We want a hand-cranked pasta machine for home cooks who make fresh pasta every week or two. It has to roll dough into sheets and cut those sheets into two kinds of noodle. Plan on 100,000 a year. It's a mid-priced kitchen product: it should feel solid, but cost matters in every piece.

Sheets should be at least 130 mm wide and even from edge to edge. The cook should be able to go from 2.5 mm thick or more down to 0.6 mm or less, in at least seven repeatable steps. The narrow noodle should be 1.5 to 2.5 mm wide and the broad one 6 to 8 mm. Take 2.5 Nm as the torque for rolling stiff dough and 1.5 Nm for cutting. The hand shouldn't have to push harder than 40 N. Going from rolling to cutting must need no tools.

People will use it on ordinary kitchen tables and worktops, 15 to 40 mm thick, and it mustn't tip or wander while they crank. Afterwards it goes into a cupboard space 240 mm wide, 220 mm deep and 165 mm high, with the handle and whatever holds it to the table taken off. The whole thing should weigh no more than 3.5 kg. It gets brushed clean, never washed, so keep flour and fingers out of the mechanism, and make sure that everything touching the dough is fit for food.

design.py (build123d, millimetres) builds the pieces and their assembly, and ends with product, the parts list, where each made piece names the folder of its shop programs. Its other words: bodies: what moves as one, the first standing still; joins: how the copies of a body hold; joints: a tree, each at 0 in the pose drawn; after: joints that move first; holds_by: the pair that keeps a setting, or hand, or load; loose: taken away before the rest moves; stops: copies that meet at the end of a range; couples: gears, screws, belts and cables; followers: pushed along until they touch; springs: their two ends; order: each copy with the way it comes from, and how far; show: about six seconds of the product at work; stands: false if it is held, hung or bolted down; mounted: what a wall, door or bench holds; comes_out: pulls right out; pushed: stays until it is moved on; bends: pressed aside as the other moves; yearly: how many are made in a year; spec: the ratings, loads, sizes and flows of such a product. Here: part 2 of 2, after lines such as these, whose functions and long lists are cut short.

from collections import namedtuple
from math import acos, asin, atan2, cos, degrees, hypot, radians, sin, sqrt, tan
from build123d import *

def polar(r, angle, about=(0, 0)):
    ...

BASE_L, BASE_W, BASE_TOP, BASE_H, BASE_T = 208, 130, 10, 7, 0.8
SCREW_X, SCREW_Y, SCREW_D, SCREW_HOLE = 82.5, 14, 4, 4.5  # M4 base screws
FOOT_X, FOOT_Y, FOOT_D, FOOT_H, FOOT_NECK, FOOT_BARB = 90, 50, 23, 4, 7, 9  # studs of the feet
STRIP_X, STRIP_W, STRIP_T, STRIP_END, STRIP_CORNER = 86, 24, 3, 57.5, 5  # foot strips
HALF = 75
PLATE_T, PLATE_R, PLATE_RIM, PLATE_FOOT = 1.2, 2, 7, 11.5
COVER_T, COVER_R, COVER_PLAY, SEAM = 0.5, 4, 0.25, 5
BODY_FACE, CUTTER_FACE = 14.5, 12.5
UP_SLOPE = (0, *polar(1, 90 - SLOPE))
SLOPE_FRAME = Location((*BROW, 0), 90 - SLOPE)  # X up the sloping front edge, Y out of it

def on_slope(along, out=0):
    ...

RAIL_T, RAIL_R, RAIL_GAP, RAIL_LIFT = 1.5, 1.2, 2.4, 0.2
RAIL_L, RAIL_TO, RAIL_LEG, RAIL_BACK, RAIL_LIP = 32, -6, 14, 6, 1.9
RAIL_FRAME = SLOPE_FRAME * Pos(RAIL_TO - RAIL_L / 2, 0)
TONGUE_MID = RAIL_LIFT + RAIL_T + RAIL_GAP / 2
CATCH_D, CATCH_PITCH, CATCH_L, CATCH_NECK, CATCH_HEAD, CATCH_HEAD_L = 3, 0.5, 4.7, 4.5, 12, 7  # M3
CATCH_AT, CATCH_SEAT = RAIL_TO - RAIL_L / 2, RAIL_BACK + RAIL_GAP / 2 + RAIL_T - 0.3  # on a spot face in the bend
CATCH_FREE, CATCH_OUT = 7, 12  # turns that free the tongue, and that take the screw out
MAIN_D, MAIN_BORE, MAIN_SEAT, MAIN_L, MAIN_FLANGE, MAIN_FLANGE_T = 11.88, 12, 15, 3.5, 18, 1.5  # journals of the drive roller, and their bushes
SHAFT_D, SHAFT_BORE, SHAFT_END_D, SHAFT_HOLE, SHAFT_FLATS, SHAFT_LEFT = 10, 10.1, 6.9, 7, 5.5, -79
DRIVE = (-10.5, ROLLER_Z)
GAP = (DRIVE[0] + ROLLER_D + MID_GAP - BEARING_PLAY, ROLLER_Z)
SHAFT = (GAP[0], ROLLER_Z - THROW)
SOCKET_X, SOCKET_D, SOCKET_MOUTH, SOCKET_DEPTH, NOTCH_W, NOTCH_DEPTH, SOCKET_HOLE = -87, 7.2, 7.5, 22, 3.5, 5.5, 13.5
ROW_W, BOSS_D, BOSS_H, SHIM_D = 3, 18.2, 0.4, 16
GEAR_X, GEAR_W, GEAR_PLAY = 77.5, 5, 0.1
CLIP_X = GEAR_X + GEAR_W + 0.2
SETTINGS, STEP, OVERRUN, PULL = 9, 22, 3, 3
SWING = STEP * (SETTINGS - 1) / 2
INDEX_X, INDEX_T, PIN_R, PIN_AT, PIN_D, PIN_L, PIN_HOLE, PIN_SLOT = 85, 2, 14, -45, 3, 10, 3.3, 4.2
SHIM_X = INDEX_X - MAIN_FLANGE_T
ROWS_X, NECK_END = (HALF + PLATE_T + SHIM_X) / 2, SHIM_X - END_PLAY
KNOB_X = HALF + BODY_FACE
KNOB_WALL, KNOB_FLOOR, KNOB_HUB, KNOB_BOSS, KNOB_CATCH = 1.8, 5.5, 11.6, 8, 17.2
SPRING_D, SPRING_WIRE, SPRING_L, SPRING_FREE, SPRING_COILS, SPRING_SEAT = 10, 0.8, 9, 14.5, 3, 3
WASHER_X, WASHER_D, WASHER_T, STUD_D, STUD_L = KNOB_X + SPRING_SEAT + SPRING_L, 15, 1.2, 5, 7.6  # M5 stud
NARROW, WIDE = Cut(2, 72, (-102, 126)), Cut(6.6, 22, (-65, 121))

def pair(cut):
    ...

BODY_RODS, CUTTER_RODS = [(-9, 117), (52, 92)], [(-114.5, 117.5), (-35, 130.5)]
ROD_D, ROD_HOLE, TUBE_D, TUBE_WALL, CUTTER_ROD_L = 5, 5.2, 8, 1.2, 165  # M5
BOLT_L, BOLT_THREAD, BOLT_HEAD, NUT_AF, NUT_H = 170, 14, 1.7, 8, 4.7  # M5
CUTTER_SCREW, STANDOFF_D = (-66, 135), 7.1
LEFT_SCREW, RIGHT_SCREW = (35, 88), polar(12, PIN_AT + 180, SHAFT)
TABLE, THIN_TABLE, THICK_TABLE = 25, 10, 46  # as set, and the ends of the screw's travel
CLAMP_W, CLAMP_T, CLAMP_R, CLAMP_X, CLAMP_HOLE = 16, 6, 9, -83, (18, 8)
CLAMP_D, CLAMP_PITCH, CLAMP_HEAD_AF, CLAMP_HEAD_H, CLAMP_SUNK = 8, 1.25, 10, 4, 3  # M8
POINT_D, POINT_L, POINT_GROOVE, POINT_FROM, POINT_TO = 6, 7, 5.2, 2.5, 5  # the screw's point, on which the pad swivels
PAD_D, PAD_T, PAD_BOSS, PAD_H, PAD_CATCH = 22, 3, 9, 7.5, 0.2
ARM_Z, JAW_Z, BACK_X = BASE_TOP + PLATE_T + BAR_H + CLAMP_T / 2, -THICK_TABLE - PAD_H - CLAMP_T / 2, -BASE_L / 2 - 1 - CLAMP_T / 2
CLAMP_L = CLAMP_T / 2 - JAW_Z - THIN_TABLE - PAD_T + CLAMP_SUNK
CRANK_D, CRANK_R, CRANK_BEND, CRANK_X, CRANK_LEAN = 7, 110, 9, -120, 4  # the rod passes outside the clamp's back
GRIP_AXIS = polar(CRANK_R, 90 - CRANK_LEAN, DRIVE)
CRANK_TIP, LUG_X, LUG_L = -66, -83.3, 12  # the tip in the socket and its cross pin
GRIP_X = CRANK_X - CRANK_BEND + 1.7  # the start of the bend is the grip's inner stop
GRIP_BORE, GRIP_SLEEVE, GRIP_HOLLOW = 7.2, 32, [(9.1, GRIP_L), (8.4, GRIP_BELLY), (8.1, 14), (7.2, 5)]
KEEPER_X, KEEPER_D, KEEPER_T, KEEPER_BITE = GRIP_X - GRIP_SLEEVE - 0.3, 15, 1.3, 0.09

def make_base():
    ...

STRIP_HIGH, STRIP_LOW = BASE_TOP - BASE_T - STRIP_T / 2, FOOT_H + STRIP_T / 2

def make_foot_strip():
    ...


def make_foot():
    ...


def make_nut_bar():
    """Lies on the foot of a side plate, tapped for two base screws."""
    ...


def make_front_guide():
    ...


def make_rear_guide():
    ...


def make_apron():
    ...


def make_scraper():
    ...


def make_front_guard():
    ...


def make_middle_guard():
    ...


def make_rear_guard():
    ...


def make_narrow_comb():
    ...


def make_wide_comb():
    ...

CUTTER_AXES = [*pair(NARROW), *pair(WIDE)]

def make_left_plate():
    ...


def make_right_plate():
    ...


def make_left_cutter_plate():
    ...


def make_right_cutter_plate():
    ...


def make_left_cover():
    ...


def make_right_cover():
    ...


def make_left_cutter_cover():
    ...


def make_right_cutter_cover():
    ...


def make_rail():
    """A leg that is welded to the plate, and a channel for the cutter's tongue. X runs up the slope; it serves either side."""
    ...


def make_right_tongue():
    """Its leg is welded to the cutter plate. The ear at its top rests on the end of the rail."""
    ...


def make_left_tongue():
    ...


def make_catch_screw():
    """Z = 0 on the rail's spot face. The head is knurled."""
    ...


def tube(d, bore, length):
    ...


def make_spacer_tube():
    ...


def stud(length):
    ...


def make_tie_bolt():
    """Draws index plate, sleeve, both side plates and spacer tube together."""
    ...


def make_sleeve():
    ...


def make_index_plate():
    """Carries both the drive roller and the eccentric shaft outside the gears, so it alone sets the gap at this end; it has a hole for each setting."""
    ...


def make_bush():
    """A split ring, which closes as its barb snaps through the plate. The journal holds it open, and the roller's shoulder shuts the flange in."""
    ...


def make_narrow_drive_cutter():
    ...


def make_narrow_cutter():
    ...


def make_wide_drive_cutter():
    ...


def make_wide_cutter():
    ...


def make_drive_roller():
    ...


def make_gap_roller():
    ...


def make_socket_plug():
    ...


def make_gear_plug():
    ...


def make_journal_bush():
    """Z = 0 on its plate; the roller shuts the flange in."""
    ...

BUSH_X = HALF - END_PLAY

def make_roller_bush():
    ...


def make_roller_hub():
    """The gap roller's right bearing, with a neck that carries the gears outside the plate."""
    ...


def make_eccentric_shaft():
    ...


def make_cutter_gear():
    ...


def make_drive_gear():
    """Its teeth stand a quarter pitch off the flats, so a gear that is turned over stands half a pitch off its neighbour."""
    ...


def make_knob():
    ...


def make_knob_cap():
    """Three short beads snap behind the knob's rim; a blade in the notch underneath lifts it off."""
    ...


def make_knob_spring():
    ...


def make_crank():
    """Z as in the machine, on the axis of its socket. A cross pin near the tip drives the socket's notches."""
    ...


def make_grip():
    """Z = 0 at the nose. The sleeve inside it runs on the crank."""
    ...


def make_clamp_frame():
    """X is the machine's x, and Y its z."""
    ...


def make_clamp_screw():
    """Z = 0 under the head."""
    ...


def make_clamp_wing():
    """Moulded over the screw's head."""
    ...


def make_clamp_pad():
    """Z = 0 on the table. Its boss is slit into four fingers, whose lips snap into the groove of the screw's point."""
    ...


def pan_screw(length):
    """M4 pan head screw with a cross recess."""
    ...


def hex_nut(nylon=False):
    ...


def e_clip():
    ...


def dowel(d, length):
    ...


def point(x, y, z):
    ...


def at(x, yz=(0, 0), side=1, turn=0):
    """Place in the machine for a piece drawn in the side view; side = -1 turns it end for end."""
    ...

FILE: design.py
if __name__ == "__main__":
    sides, outside = (-1, 1), HALF + PLATE_T
    rail, strip, foot, spacer, sleeve, bearing = make_rail(), make_foot_strip(), make_foot(), make_spacer_tube(), make_sleeve(), make_bush()
    scraper, narrow_comb, wide_comb, cutter_gear = make_scraper(), make_narrow_comb(), make_wide_comb(), make_cutter_gear()
    nut, nut_bar, clip, cover_screw, base_screw = hex_nut(), make_nut_bar(), e_clip(), pan_screw(5), pan_screw(10)

    tie_bolt, cutter_rod, cutter_standoff = make_tie_bolt(), stud(CUTTER_ROD_L), tube(STANDOFF_D, SCREW_D, CUTTER_FACE - COVER_T)
    journal_bush, drive_gear, on_screw = make_journal_bush(), make_drive_gear(), Location(point(CLAMP_X, 0, -TABLE - PAD_T - CLAMP_L), (180, 0, 0))
    assembly = Compound(children=[
        Pos(point(0, 0, BASE_TOP - BASE_H)) * make_base(),  # Base-1
        *[at(s * STRIP_X, side=s) * strip for s in sides],  # Foot strip
        *[Pos(point(s * FOOT_X, t * FOOT_Y, 0)) * foot for s in sides for t in sides],  # Foot
        *[Location(point(s * SCREW_X, t * SCREW_Y, STRIP_HIGH - STRIP_T / 2), (180, 0, 0)) * base_screw for s in sides for t in sides],  # Base screw
        *[Pos(point(s * SCREW_X, 0, BASE_TOP + PLATE_T)) * nut_bar for s in sides],  # Nut bar
        at(-HALF) * make_left_plate(),  # Left plate-1
        at(HALF) * make_right_plate(),  # Right plate-1
        *[at(s * HALF) * RAIL_FRAME * Rot(0, 90 - 90 * s, 0) * rail for s in sides],  # Rail
        at(-HALF) * make_left_cover(),  # Left cover-1
        at(HALF) * make_right_cover(),  # Right cover-1
        *[at(INDEX_X + INDEX_T, p) * tie_bolt for p in BODY_RODS],  # Tie bolt
        *[at(-HALF, p) * spacer for p in BODY_RODS + CUTTER_RODS],  # Spacer tube
        *[at(outside, p) * sleeve for p in BODY_RODS],  # Sleeve
        at(INDEX_X) * make_index_plate(),  # Index plate-1
        *[at(-outside, p, -1) * nut for p in BODY_RODS + CUTTER_RODS],  # Nut
        *[at(outside, p) * nut for p in CUTTER_RODS],  # Nut
        at(-HALF, LEFT_SCREW, -1) * tube(STANDOFF_D, SCREW_D, BODY_FACE - COVER_T),  # Left standoff-1
        at(INDEX_X, RIGHT_SCREW) * tube(STANDOFF_D, SCREW_D, KNOB_X - COVER_T - INDEX_X),  # Right standoff-1
        at(-KNOB_X, LEFT_SCREW, -1) * cover_screw,  # Cover screw-1
        at(KNOB_X, RIGHT_SCREW) * cover_screw,  # Cover screw-2
        at(0) * make_front_guide(),  # Front guide-1
        at(0) * make_rear_guide(),  # Rear guide-1
        at(0) * make_apron(),  # Apron-1
        at(0, DRIVE) * scraper,  # Scraper-1
        at(0, GAP, -1) * scraper,  # Scraper-2
        *[at(s * HALF, p, s) * bearing for p in CUTTER_AXES for s in sides],  # Bush
        at(-HALF, DRIVE) * journal_bush,  # Journal bush-1
        at(INDEX_X, DRIVE, -1) * journal_bush,  # Journal bush-2
        at(0, DRIVE) * make_drive_roller(),  # Drive roller-1
        at(0, DRIVE, turn=-CRANK_LEAN) * make_socket_plug(),  # Socket plug-1
        at(0, DRIVE) * make_gear_plug(),  # Gear plug-1
        at(0, GAP) * make_gap_roller(),  # Gap roller-1
        at(-BUSH_X, GAP) * make_roller_bush(),  # Roller bush-1
        at(BUSH_X, GAP, -1) * make_roller_hub(),  # Roller hub-1
        *[at(ROWS_X + s * BOSS_H, p, s) * drive_gear for p in (DRIVE, GAP) for s in sides],  # Drive gear
        at(SHIM_X, GAP) * tube(SHIM_D, SHAFT_BORE, MAIN_FLANGE_T),  # Shim-1
        at(0, SHAFT) * make_eccentric_shaft(),  # Eccentric shaft-1
        at(KNOB_X, SHAFT) * make_knob(),  # Knob-1
        at(KNOB_X, SHAFT) * make_knob_cap(),  # Knob cap-1
        at(KNOB_X + KNOB_FLOOR - PIN_L, polar(PIN_R, PIN_AT, SHAFT)) * dowel(PIN_D, PIN_L),  # Index pin-1
        at(KNOB_X + SPRING_SEAT, SHAFT) * make_knob_spring(),  # Knob spring-1
        at(WASHER_X, SHAFT) * tube(WASHER_D, 5.3, WASHER_T),  # Knob washer-1
        at(WASHER_X + WASHER_T, SHAFT) * hex_nut(nylon=True),  # Lock nut-1
        at(-HALF) * make_left_cutter_plate(),  # Left cutter plate-1
        at(HALF) * make_right_cutter_plate(),  # Right cutter plate-1
        at(-HALF) * SLOPE_FRAME * make_left_tongue(),  # Left tongue-1
        at(HALF) * SLOPE_FRAME * make_right_tongue(),  # Right tongue-1
        at(-HALF - CATCH_SEAT, on_slope(CATCH_AT, TONGUE_MID), -1) * make_catch_screw(),  # Catch screw-1
        at(-HALF) * make_left_cutter_cover(),  # Left cutter cover-1
        at(HALF) * make_right_cutter_cover(),  # Right cutter cover-1
        *[at(CUTTER_ROD_L / 2, p) * cutter_rod for p in CUTTER_RODS],  # Cutter rod
        *[at(s * HALF, CUTTER_SCREW, s) * cutter_standoff for s in sides],  # Cutter standoff
        *[at(s * (HALF + CUTTER_FACE), CUTTER_SCREW, s) * cover_screw for s in sides],  # Cover screw
        at(0) * make_front_guard(),  # Front guard-1
        at(0) * make_middle_guard(),  # Middle guard-1
        at(0) * make_rear_guard(),  # Rear guard-1

        *[at(0, p, s) * narrow_comb for p, s in zip(pair(NARROW), (1, -1))],  # Narrow comb
        *[at(0, p, s) * wide_comb for p, s in zip(pair(WIDE), (1, -1))],  # Wide comb
        at(0, CUTTER_AXES[0]) * make_narrow_drive_cutter(),  # Narrow drive cutter-1
        at(0, CUTTER_AXES[1]) * make_narrow_cutter(),  # Narrow cutter-1
        at(0, CUTTER_AXES[2]) * make_wide_drive_cutter(),  # Wide drive cutter-1
        at(0, CUTTER_AXES[3]) * make_wide_cutter(),  # Wide cutter-1
        *[at(GEAR_X, p) * cutter_gear for p in CUTTER_AXES],  # Cutter gear
        *[at(CLIP_X, p) * clip for p in CUTTER_AXES],  # Clip
        at(0, DRIVE, turn=-CRANK_LEAN) * make_crank(),  # Crank-1
        at(LUG_X, DRIVE, turn=-CRANK_LEAN) * Rot(90, 0, 0) * Pos(0, 0, -LUG_L / 2) * tube(PIN_D, 1.8, LUG_L),  # Crank pin-1
        at(GRIP_X, GRIP_AXIS, -1) * make_grip(),  # Grip-1
        at(KEEPER_X, GRIP_AXIS, -1) * tube(KEEPER_D, CRANK_D - KEEPER_BITE, KEEPER_T),  # Grip keeper-1
        Location(point(0, 0, 0), (90, 0, 0)) * make_clamp_frame(),  # Clamp frame-1
        on_screw * make_clamp_screw(),  # Clamp screw-1
        on_screw * make_clamp_wing(),  # Clamp wing-1
        Location(point(CLAMP_X, 0, -TABLE), (180, 0, 0)) * make_clamp_pad(),  # Clamp pad-1
    ])

MADE = {
    ("stainless steel 430", "chrome"): ["Base", "Left cover", "Right cover", "Left cutter cover", "Right cutter cover", "Front guide", "Rear guide", "Apron",
                                        "Front guard", "Middle guard", "Rear guard"],
    ("steel DC01", "chrome"): ["Left plate", "Right plate", "Left cutter plate", "Right cutter plate"],
    ("steel DC01", "zinc steel"): ["Index plate"],
    ("structural steel S355", "chrome"): ["Rail", "Left tongue", "Right tongue", "Clamp frame"],
    ("structural steel S355", "zinc steel"): ["Foot strip"],
    ("mild steel S235", "zinc steel"): ["Nut bar"],
    ("cold-heading steel C10C", "zinc steel"): ["Tie bolt", "Clamp screw"],
    ("stainless steel 304", "stainless steel"): ["Narrow comb", "Wide comb", "Spacer tube", "Sleeve"],
    ("stainless spring steel 301", "stainless steel"): ["Scraper", "Knob spring"],
    ("structural steel S355", "nickel"): ["Drive roller", "Gap roller"],
    ("free-cutting steel 11SMnPb30", "nickel"): ["Eccentric shaft"],
    ("steel C45", "nickel"): ["Narrow drive cutter", "Narrow cutter", "Wide drive cutter", "Wide cutter", "Socket plug", "Gear plug", "Catch screw"],
    ("sintered steel", "steel"): ["Drive gear", "Cutter gear"],
    ("acetal (POM)", "white plastic"): ["Bush", "Clamp pad"],
    ("sintered bronze", "bronze"): ["Roller bush", "Roller hub", "Journal bush"],
    ("zinc", "chrome"): ["Knob"],
    ("ABS", "chrome"): ["Knob cap"],
    ("bolt steel 23MnB4", "chrome"): ["Crank"],
    ("PP", "#fbd75b plastic"): ["Grip", "Clamp wing"],
    ("rubber", "black rubber"): ["Foot"],
}

BOUGHT = {"Base screw": "ISO7045 M4x10", "Cover screw": "ISO7045 M4x5", "Nut": "ISO4032 M5", "Lock nut": "ISO7040 M5", "Clip": "DIN6799 6",
          "Cutter rod": f"ROD M5x{CUTTER_ROD_L}", "Left standoff": "STANDOFF M4x14", "Right standoff": "STANDOFF M4x4", "Cutter standoff": "STANDOFF M4x12"}
PIECES = {name: {"folder": name.lower().replace(" ", "_"), "material": material, "finish": finish} for (material, finish), names in MADE.items() for name in names}
PIECES |= {name: {"bought": size} for name, size in BOUGHT.items()}
PIECES["Index pin"] = {"bought": "hardened dowel pin ISO 8734 3x10", "finish": "steel", "material": "hardened steel"}
PIECES["Crank pin"] = {"bought": "slotted spring pin ISO 8752 3x12", "finish": "stainless steel", "material": "stainless spring steel 301"}
PIECES["Knob washer"] = {"bought": "wide washer ISO 7093 M5", "finish": "zinc steel", "material": "steel"}
PIECES["Shim"] = {"bought": "shim ring DIN 988 10x16x1.5", "finish": "steel", "material": "steel"}
PIECES["Grip keeper"] = {"bought": "push-on retaining washer for a 7 mm shaft", "finish": "zinc steel", "material": "spring steel"}
PIECES["Scraper"]["flexible"] = True
PIECES["Tie bolt"]["threads"] = [{"male": True, "d": ROD_D, "pitch": 0.8, "from": [0, 0, -BOLT_L], "to": [0, 0, BOLT_THREAD - BOLT_L]}]
PIECES["Clamp screw"]["threads"] = [{"male": True, "d": CLAMP_D, "pitch": CLAMP_PITCH, "from": [0, 0, POINT_L - CLAMP_L], "to": [0, 0, 1 - CLAMP_SUNK]}]
PIECES["Clamp frame"]["threads"] = [{"male": False, "d": CLAMP_D, "pitch": CLAMP_PITCH, "from": [CLAMP_X, JAW_Z - CLAMP_T / 2, 0], "to": [CLAMP_X, JAW_Z + CLAMP_T / 2, 0]}]
PIECES["Catch screw"]["threads"] = [{"male": True, "d": CATCH_D, "pitch": CATCH_PITCH, "from": [0, 0, -CATCH_L], "to": [0, 0, 0]}]
PIECES["Rail"]["threads"] = [{"male": False, "d": CATCH_D, "pitch": CATCH_PITCH, "from": [0, TONGUE_MID, RAIL_BACK + RAIL_GAP / 2], "to": [0, TONGUE_MID, CATCH_SEAT]}]


def copies(name, *numbers):
    return [f"{name}-{n}" for n in numbers]


def put(names, way=None, travel=30):
    return {"put": names, "from": way, "travel": travel} if way else {"put": names}


def hinge(name, on, moves, axis_at, **more):
    return {"name": name, "type": "hinge", "on": on, "moves": moves, "at": point(0, *axis_at), "axis": LEFT, **more}


def side_group(side, name, parts, inserts):
    """A plate with its rail or tongue welded on, then its standoff and bushes pushed in from inside."""
    inside = RIGHT if side < 0 else LEFT
    return {"group": name, "steps": [put(parts[:1]), put(parts[1:], inside), put(inserts, inside)]}


def cutter_group(name, rollers, combs):
    return {"group": name, "steps": [put(rollers[:1]), put(rollers[1:], [0, 1, 0]), put(combs[:1], DOWN), put(combs[1:], DOWN)]}


LEFT, RIGHT, UP, DOWN = [-1, 0, 0], [1, 0, 0], [0, 0, 1], [0, 0, -1]
CUTTERS = ["Narrow drive cutter-1", "Narrow cutter-1", "Wide drive cutter-1", "Wide cutter-1"]
CUTTER_JOINTS = ["narrow cut", "narrow mate", "wide cut", "wide mate"]
GUARDS = ["Front guard-1", "Middle guard-1", "Rear guard-1"]
CLAMP_TURNS = [360 * (TABLE - table) / CLAMP_PITCH for table in (THICK_TABLE, THIN_TABLE)]
LEFT_BUSHES, RIGHT_BUSHES = copies("Bush", 1, 3, 5, 7), copies("Bush", 2, 4, 6, 8)

product = {
    "name": "Pasta machine",
    "yearly": 100000,
    "pieces": PIECES,
    "bodies": {
        "frame": ["Base-1"],
        "drive roller": ["Drive roller-1", "Socket plug-1", "Gear plug-1", *copies("Drive gear", 1, 2)],
        "crank": ["Crank-1", "Crank pin-1", "Grip keeper-1"],
        "grip": ["Grip-1"],
        "eccentric": ["Eccentric shaft-1", "Shim-1", "Knob washer-1", "Lock nut-1"],
        "knob": ["Knob-1", "Knob cap-1", "Index pin-1"],
        "gap roller": ["Gap roller-1", "Roller bush-1", "Roller hub-1", *copies("Drive gear", 3, 4)],
        "clamp": ["Clamp frame-1"],
        "clamp screw": ["Clamp screw-1", "Clamp wing-1", "Clamp pad-1"],
        "catch": ["Catch screw-1"],
        "cutter head": ["Left cutter plate-1", "Right cutter plate-1", "Left tongue-1", "Right tongue-1", "Left cutter cover-1", "Right cutter cover-1",
                        *GUARDS, *LEFT_BUSHES, *RIGHT_BUSHES, *copies("Cutter rod", 1, 2), *copies("Spacer tube", 3, 4), *copies("Nut", 3, 4, 5, 6),
                        *copies("Cutter standoff", 1, 2), *copies("Cover screw", 3, 4), *copies("Narrow comb", 1, 2), *copies("Wide comb", 1, 2)],
        **{f"{name} roller": [cutter, f"Cutter gear-{k}", f"Clip-{k}"] for k, (name, cutter) in enumerate(zip(CUTTER_JOINTS, CUTTERS), 1)},
    },
    "joins": [
        # Spot welds, two on each leg
        ["Rail-1", "Left plate-1", "weld"], ["Rail-2", "Right plate-1", "weld"],
        *[[f"{side} tongue-1", f"{side} cutter plate-1", "weld"] for side in ("Left", "Right")],
        *[[f"Foot-{k}", f"Foot strip-{(k + 1) // 2}", "snap"] for k in (1, 2, 3, 4)],
        *[[name, "Left cutter plate-1", "snap"] for name in LEFT_BUSHES], *[[name, "Right cutter plate-1", "snap"] for name in RIGHT_BUSHES],
        # The standoffs are self-clinching: the sheet flows into a groove under the head as they are pressed in
        ["Left standoff-1", "Left plate-1", "press"], ["Right standoff-1", "Index plate-1", "press"],
        ["Cutter standoff-1", "Left cutter plate-1", "press"], ["Cutter standoff-2", "Right cutter plate-1", "press"],
        ["Journal bush-1", "Left plate-1", "press"], ["Journal bush-2", "Index plate-1", "press"],
        ["Socket plug-1", "Drive roller-1", "press"], ["Gear plug-1", "Drive roller-1", "press"],
        ["Roller bush-1", "Gap roller-1", "press"], ["Roller hub-1", "Gap roller-1", "press"],
        ["Clamp wing-1", "Clamp screw-1", "overmould"], ["Clamp pad-1", "Clamp screw-1", "snap"],
        ["Index pin-1", "Knob-1", "press"], ["Knob cap-1", "Knob-1", "snap"],
        ["Crank pin-1", "Crank-1", "press"],
        ["Grip keeper-1", "Crank-1", "press"],
    ],
    "joints": [
        hinge("crank", "frame", "drive roller", DRIVE, holds_by="hand"),
        {"name": "plug", "type": "slide", "on": "drive roller", "moves": "crank", "at": point(SOCKET_X, *DRIVE), "axis": LEFT, "range": [0, 25], "loose": True},
        hinge("grip", "crank", "grip", GRIP_AXIS, at=point(GRIP_X - GRIP_SLEEVE / 2, *GRIP_AXIS)),
        hinge("thickness", "frame", "eccentric", SHAFT, range=[-SWING - OVERRUN, SWING + OVERRUN], after={"pull": PULL}, holds_by=["Index pin-1", "Index plate-1"]),
        {"name": "pull", "type": "slide", "on": "eccentric", "moves": "knob", "at": point(KNOB_X, *SHAFT), "axis": RIGHT, "range": [0, PULL]},
        hinge("gap roller", "eccentric", "gap roller", GAP),
        {"name": "lift off", "type": "slide", "on": "frame", "moves": "cutter head", "at": point(0, *on_slope(RAIL_TO, TONGUE_MID)), "axis": UP_SLOPE,
         "range": [0, 70], "comes_out": True, "after": {"catch": 360 * CATCH_FREE}, "holds_by": "hand"},
        {"name": "catch", "type": "screw", "on": "frame", "moves": "catch", "at": point(-HALF - CATCH_SEAT, *on_slope(CATCH_AT, TONGUE_MID)), "axis": LEFT,
         "pitch": CATCH_PITCH, "range": [0, 360 * CATCH_OUT], "comes_out": True},
        *[hinge(name, "cutter head", f"{name} roller", axis) for name, axis in zip(CUTTER_JOINTS, CUTTER_AXES)],
        {"name": "unhook", "type": "slide", "on": "frame", "moves": "clamp", "at": point(CLAMP_X, 0, ARM_Z), "axis": LEFT, "range": [0, 40], "comes_out": True},
        {"name": "tighten", "type": "screw", "on": "clamp", "moves": "clamp screw", "at": point(CLAMP_X, 0, JAW_Z), "axis": UP, "pitch": CLAMP_PITCH, "range": CLAMP_TURNS},
    ],
    "stops": [{"joint": "pull", "at": 0, "between": ["Knob-1", "Index plate-1"]}, {"joint": "pull", "at": PULL, "between": ["Knob-1", "Knob washer-1"]},
              *[{"joint": "thickness", "at": s * (SWING + OVERRUN), "between": ["Index pin-1", "Right cover-1"]} for s in (-1, 1)],
              {"joint": "lift off", "at": 0, "between": ["Left tongue-1", "Rail-1"]}, {"joint": "lift off", "at": 0, "between": ["Right tongue-1", "Rail-2"]},
              {"joint": "catch", "at": 0, "between": ["Catch screw-1", "Rail-1"]},
              *[{"joint": "tighten", "at": end, "between": [piece, "Clamp frame-1"]} for end, piece in zip(CLAMP_TURNS, ("Clamp pad-1", "Clamp wing-1"))]],
    "couples": [{"follows": "narrow mate", "drive": "narrow cut", "ratio": -1, "between": ["Cutter gear-2", "Cutter gear-1"]},
                {"follows": "wide mate", "drive": "wide cut", "ratio": -1, "between": ["Cutter gear-4", "Cutter gear-3"]}],
    "followers": [{"joint": "gap roller", "between": ["Drive gear-3", "Drive gear-1"], "pushed": True}],
    "bends": [["Scraper-1", "Drive roller-1"], ["Scraper-2", "Gap roller-1"]],
    "springs": [{"copy": "Knob spring-1", "from": ["knob", point(KNOB_X + SPRING_SEAT, *SHAFT)], "to": ["eccentric", point(WASHER_X, *SHAFT)]}],
    "order": [
        side_group(-1, "left side", ["Left plate-1", "Rail-1"], ["Left standoff-1", "Journal bush-1"]),
        {"group": "right side", "steps": [put(["Right plate-1"]), put(["Rail-2"], LEFT)]},
        {"group": "driven roller", "steps": [put(["Drive roller-1"]), put(["Socket plug-1"], LEFT), put(["Gear plug-1"], RIGHT)]},
        {"group": "hollow roller", "steps": [put(["Gap roller-1"]), put(["Roller bush-1"], LEFT), put(["Roller hub-1"], RIGHT)]},
        {"group": "index", "steps": [
            put(["Index plate-1"]), put(["Right standoff-1", "Journal bush-2"], LEFT), put(copies("Tie bolt", 1, 2), RIGHT, 175), put(copies("Sleeve", 1, 2), LEFT, 175),
            put(["Eccentric shaft-1"], LEFT, 195), put(["Shim-1"], LEFT, 175)]},
        put(["@right side"]), put(["@driven roller"], LEFT), put(["@hollow roller"], LEFT), *[put([f"Drive gear-{k}"], RIGHT) for k in (1, 3, 2, 4)],
        put(["@index"], RIGHT, 175), put(copies("Spacer tube", 1, 2), LEFT, 170),
        put(["Front guide-1", "Rear guide-1", "Apron-1", "Scraper-1", "Scraper-2"], LEFT, 170),
        put(["@left side"], LEFT), put(copies("Nut", 1, 2), LEFT),
        put(["Nut bar-1"], LEFT), put(["Nut bar-2"], RIGHT), put(["Base-1"], DOWN),
        *[{"group": f"feet {k}", "steps": [put([f"Foot strip-{k}"]), put(copies("Foot", 2 * k - 1, 2 * k), DOWN)]} for k in (1, 2)],
        put(["@feet 1"], DOWN), put(["@feet 2"], DOWN), put(copies("Base screw", 1, 2, 3, 4), DOWN),
        put(["Left cover-1"], LEFT), put(["Cover screw-1"], LEFT), put(["Right cover-1"], RIGHT, 35), put(["Cover screw-2"], RIGHT),
        {"group": "dial", "steps": [put(["Knob-1"]), put(["Index pin-1"], LEFT)]},
        put(["@dial"], RIGHT), put(["Knob spring-1"], RIGHT), put(["Knob washer-1"], RIGHT), put(["Lock nut-1"], RIGHT), put(["Knob cap-1"], RIGHT),
        side_group(-1, "left cutter side", ["Left cutter plate-1", "Left tongue-1"], ["Cutter standoff-1", *LEFT_BUSHES]),
        side_group(1, "right cutter side", ["Right cutter plate-1", "Right tongue-1"], ["Cutter standoff-2", *RIGHT_BUSHES]),
        cutter_group("narrow pair", CUTTERS[:2], copies("Narrow comb", 1, 2)),
        cutter_group("wide pair", CUTTERS[2:], copies("Wide comb", 1, 2)),
        {"group": "cutter", "steps": [
            put(["@left cutter side"]),
            put(copies("Cutter rod", 1, 2), RIGHT, 170), put(copies("Nut", 3, 4), LEFT), put(copies("Spacer tube", 3, 4), RIGHT, 170),
            put(["@narrow pair"], RIGHT, 170), put(["@wide pair"], RIGHT, 170), put(GUARDS, RIGHT, 170),
            put(["@right cutter side"], RIGHT), put(copies("Nut", 5, 6), RIGHT),
            put(copies("Cutter gear", 1, 3), RIGHT), put(copies("Cutter gear", 2, 4), RIGHT), put(copies("Clip", 1, 2, 3, 4), DOWN),
            put(["Left cutter cover-1"], LEFT), put(["Cover screw-3"], LEFT), put(["Right cutter cover-1"], RIGHT), put(["Cover screw-4"], RIGHT)]},
        put(["@cutter"], UP_SLOPE, 50), put(["Catch screw-1"], LEFT),
        {"group": "handle", "steps": [put(["Crank-1"]), put(["Crank pin-1"], UP), put(["Grip-1"], LEFT, 55), put(["Grip keeper-1"], LEFT, 55)]},
        put(["@handle"], LEFT),
        {"group": "wing screw", "steps": [put(["Clamp screw-1"]), put(["Clamp wing-1"], DOWN)]},
        {"group": "table clamp", "steps": [put(["Clamp frame-1"]), put(["@wing screw"], DOWN, 45), put(["Clamp pad-1"], UP, 10)]},
        put(["@table clamp"], LEFT, 40),
    ],
    "show": [{"move": {"crank": 720}, "seconds": 2, "steady": True},
             {"move": {"pull": PULL}, "seconds": 0.3}, {"move": {"thickness": -SWING}, "seconds": 0.8}, {"move": {"pull": 0}, "seconds": 0.3},
             {"move": {"crank": 1440}, "seconds": 2, "steady": True},
             {"move": {"narrow cut": 360, "wide cut": 360}, "seconds": 1.2, "steady": True}],
    # In use it is clamped to a table, whose top lies between the feet and the pad
    "stands": False, "mounted": [*copies("Foot", 1, 2, 3, 4), "Clamp pad-1"],
    "spec": {"grams": 3100, "loads": [{"joint": "crank", "newton_metres": 2.5}, *[{"joint": name, "newton_metres": 1.5} for name in ("narrow cut", "wide cut")],
                                      {"joint": "tighten", "newton_metres": 1}]},
}
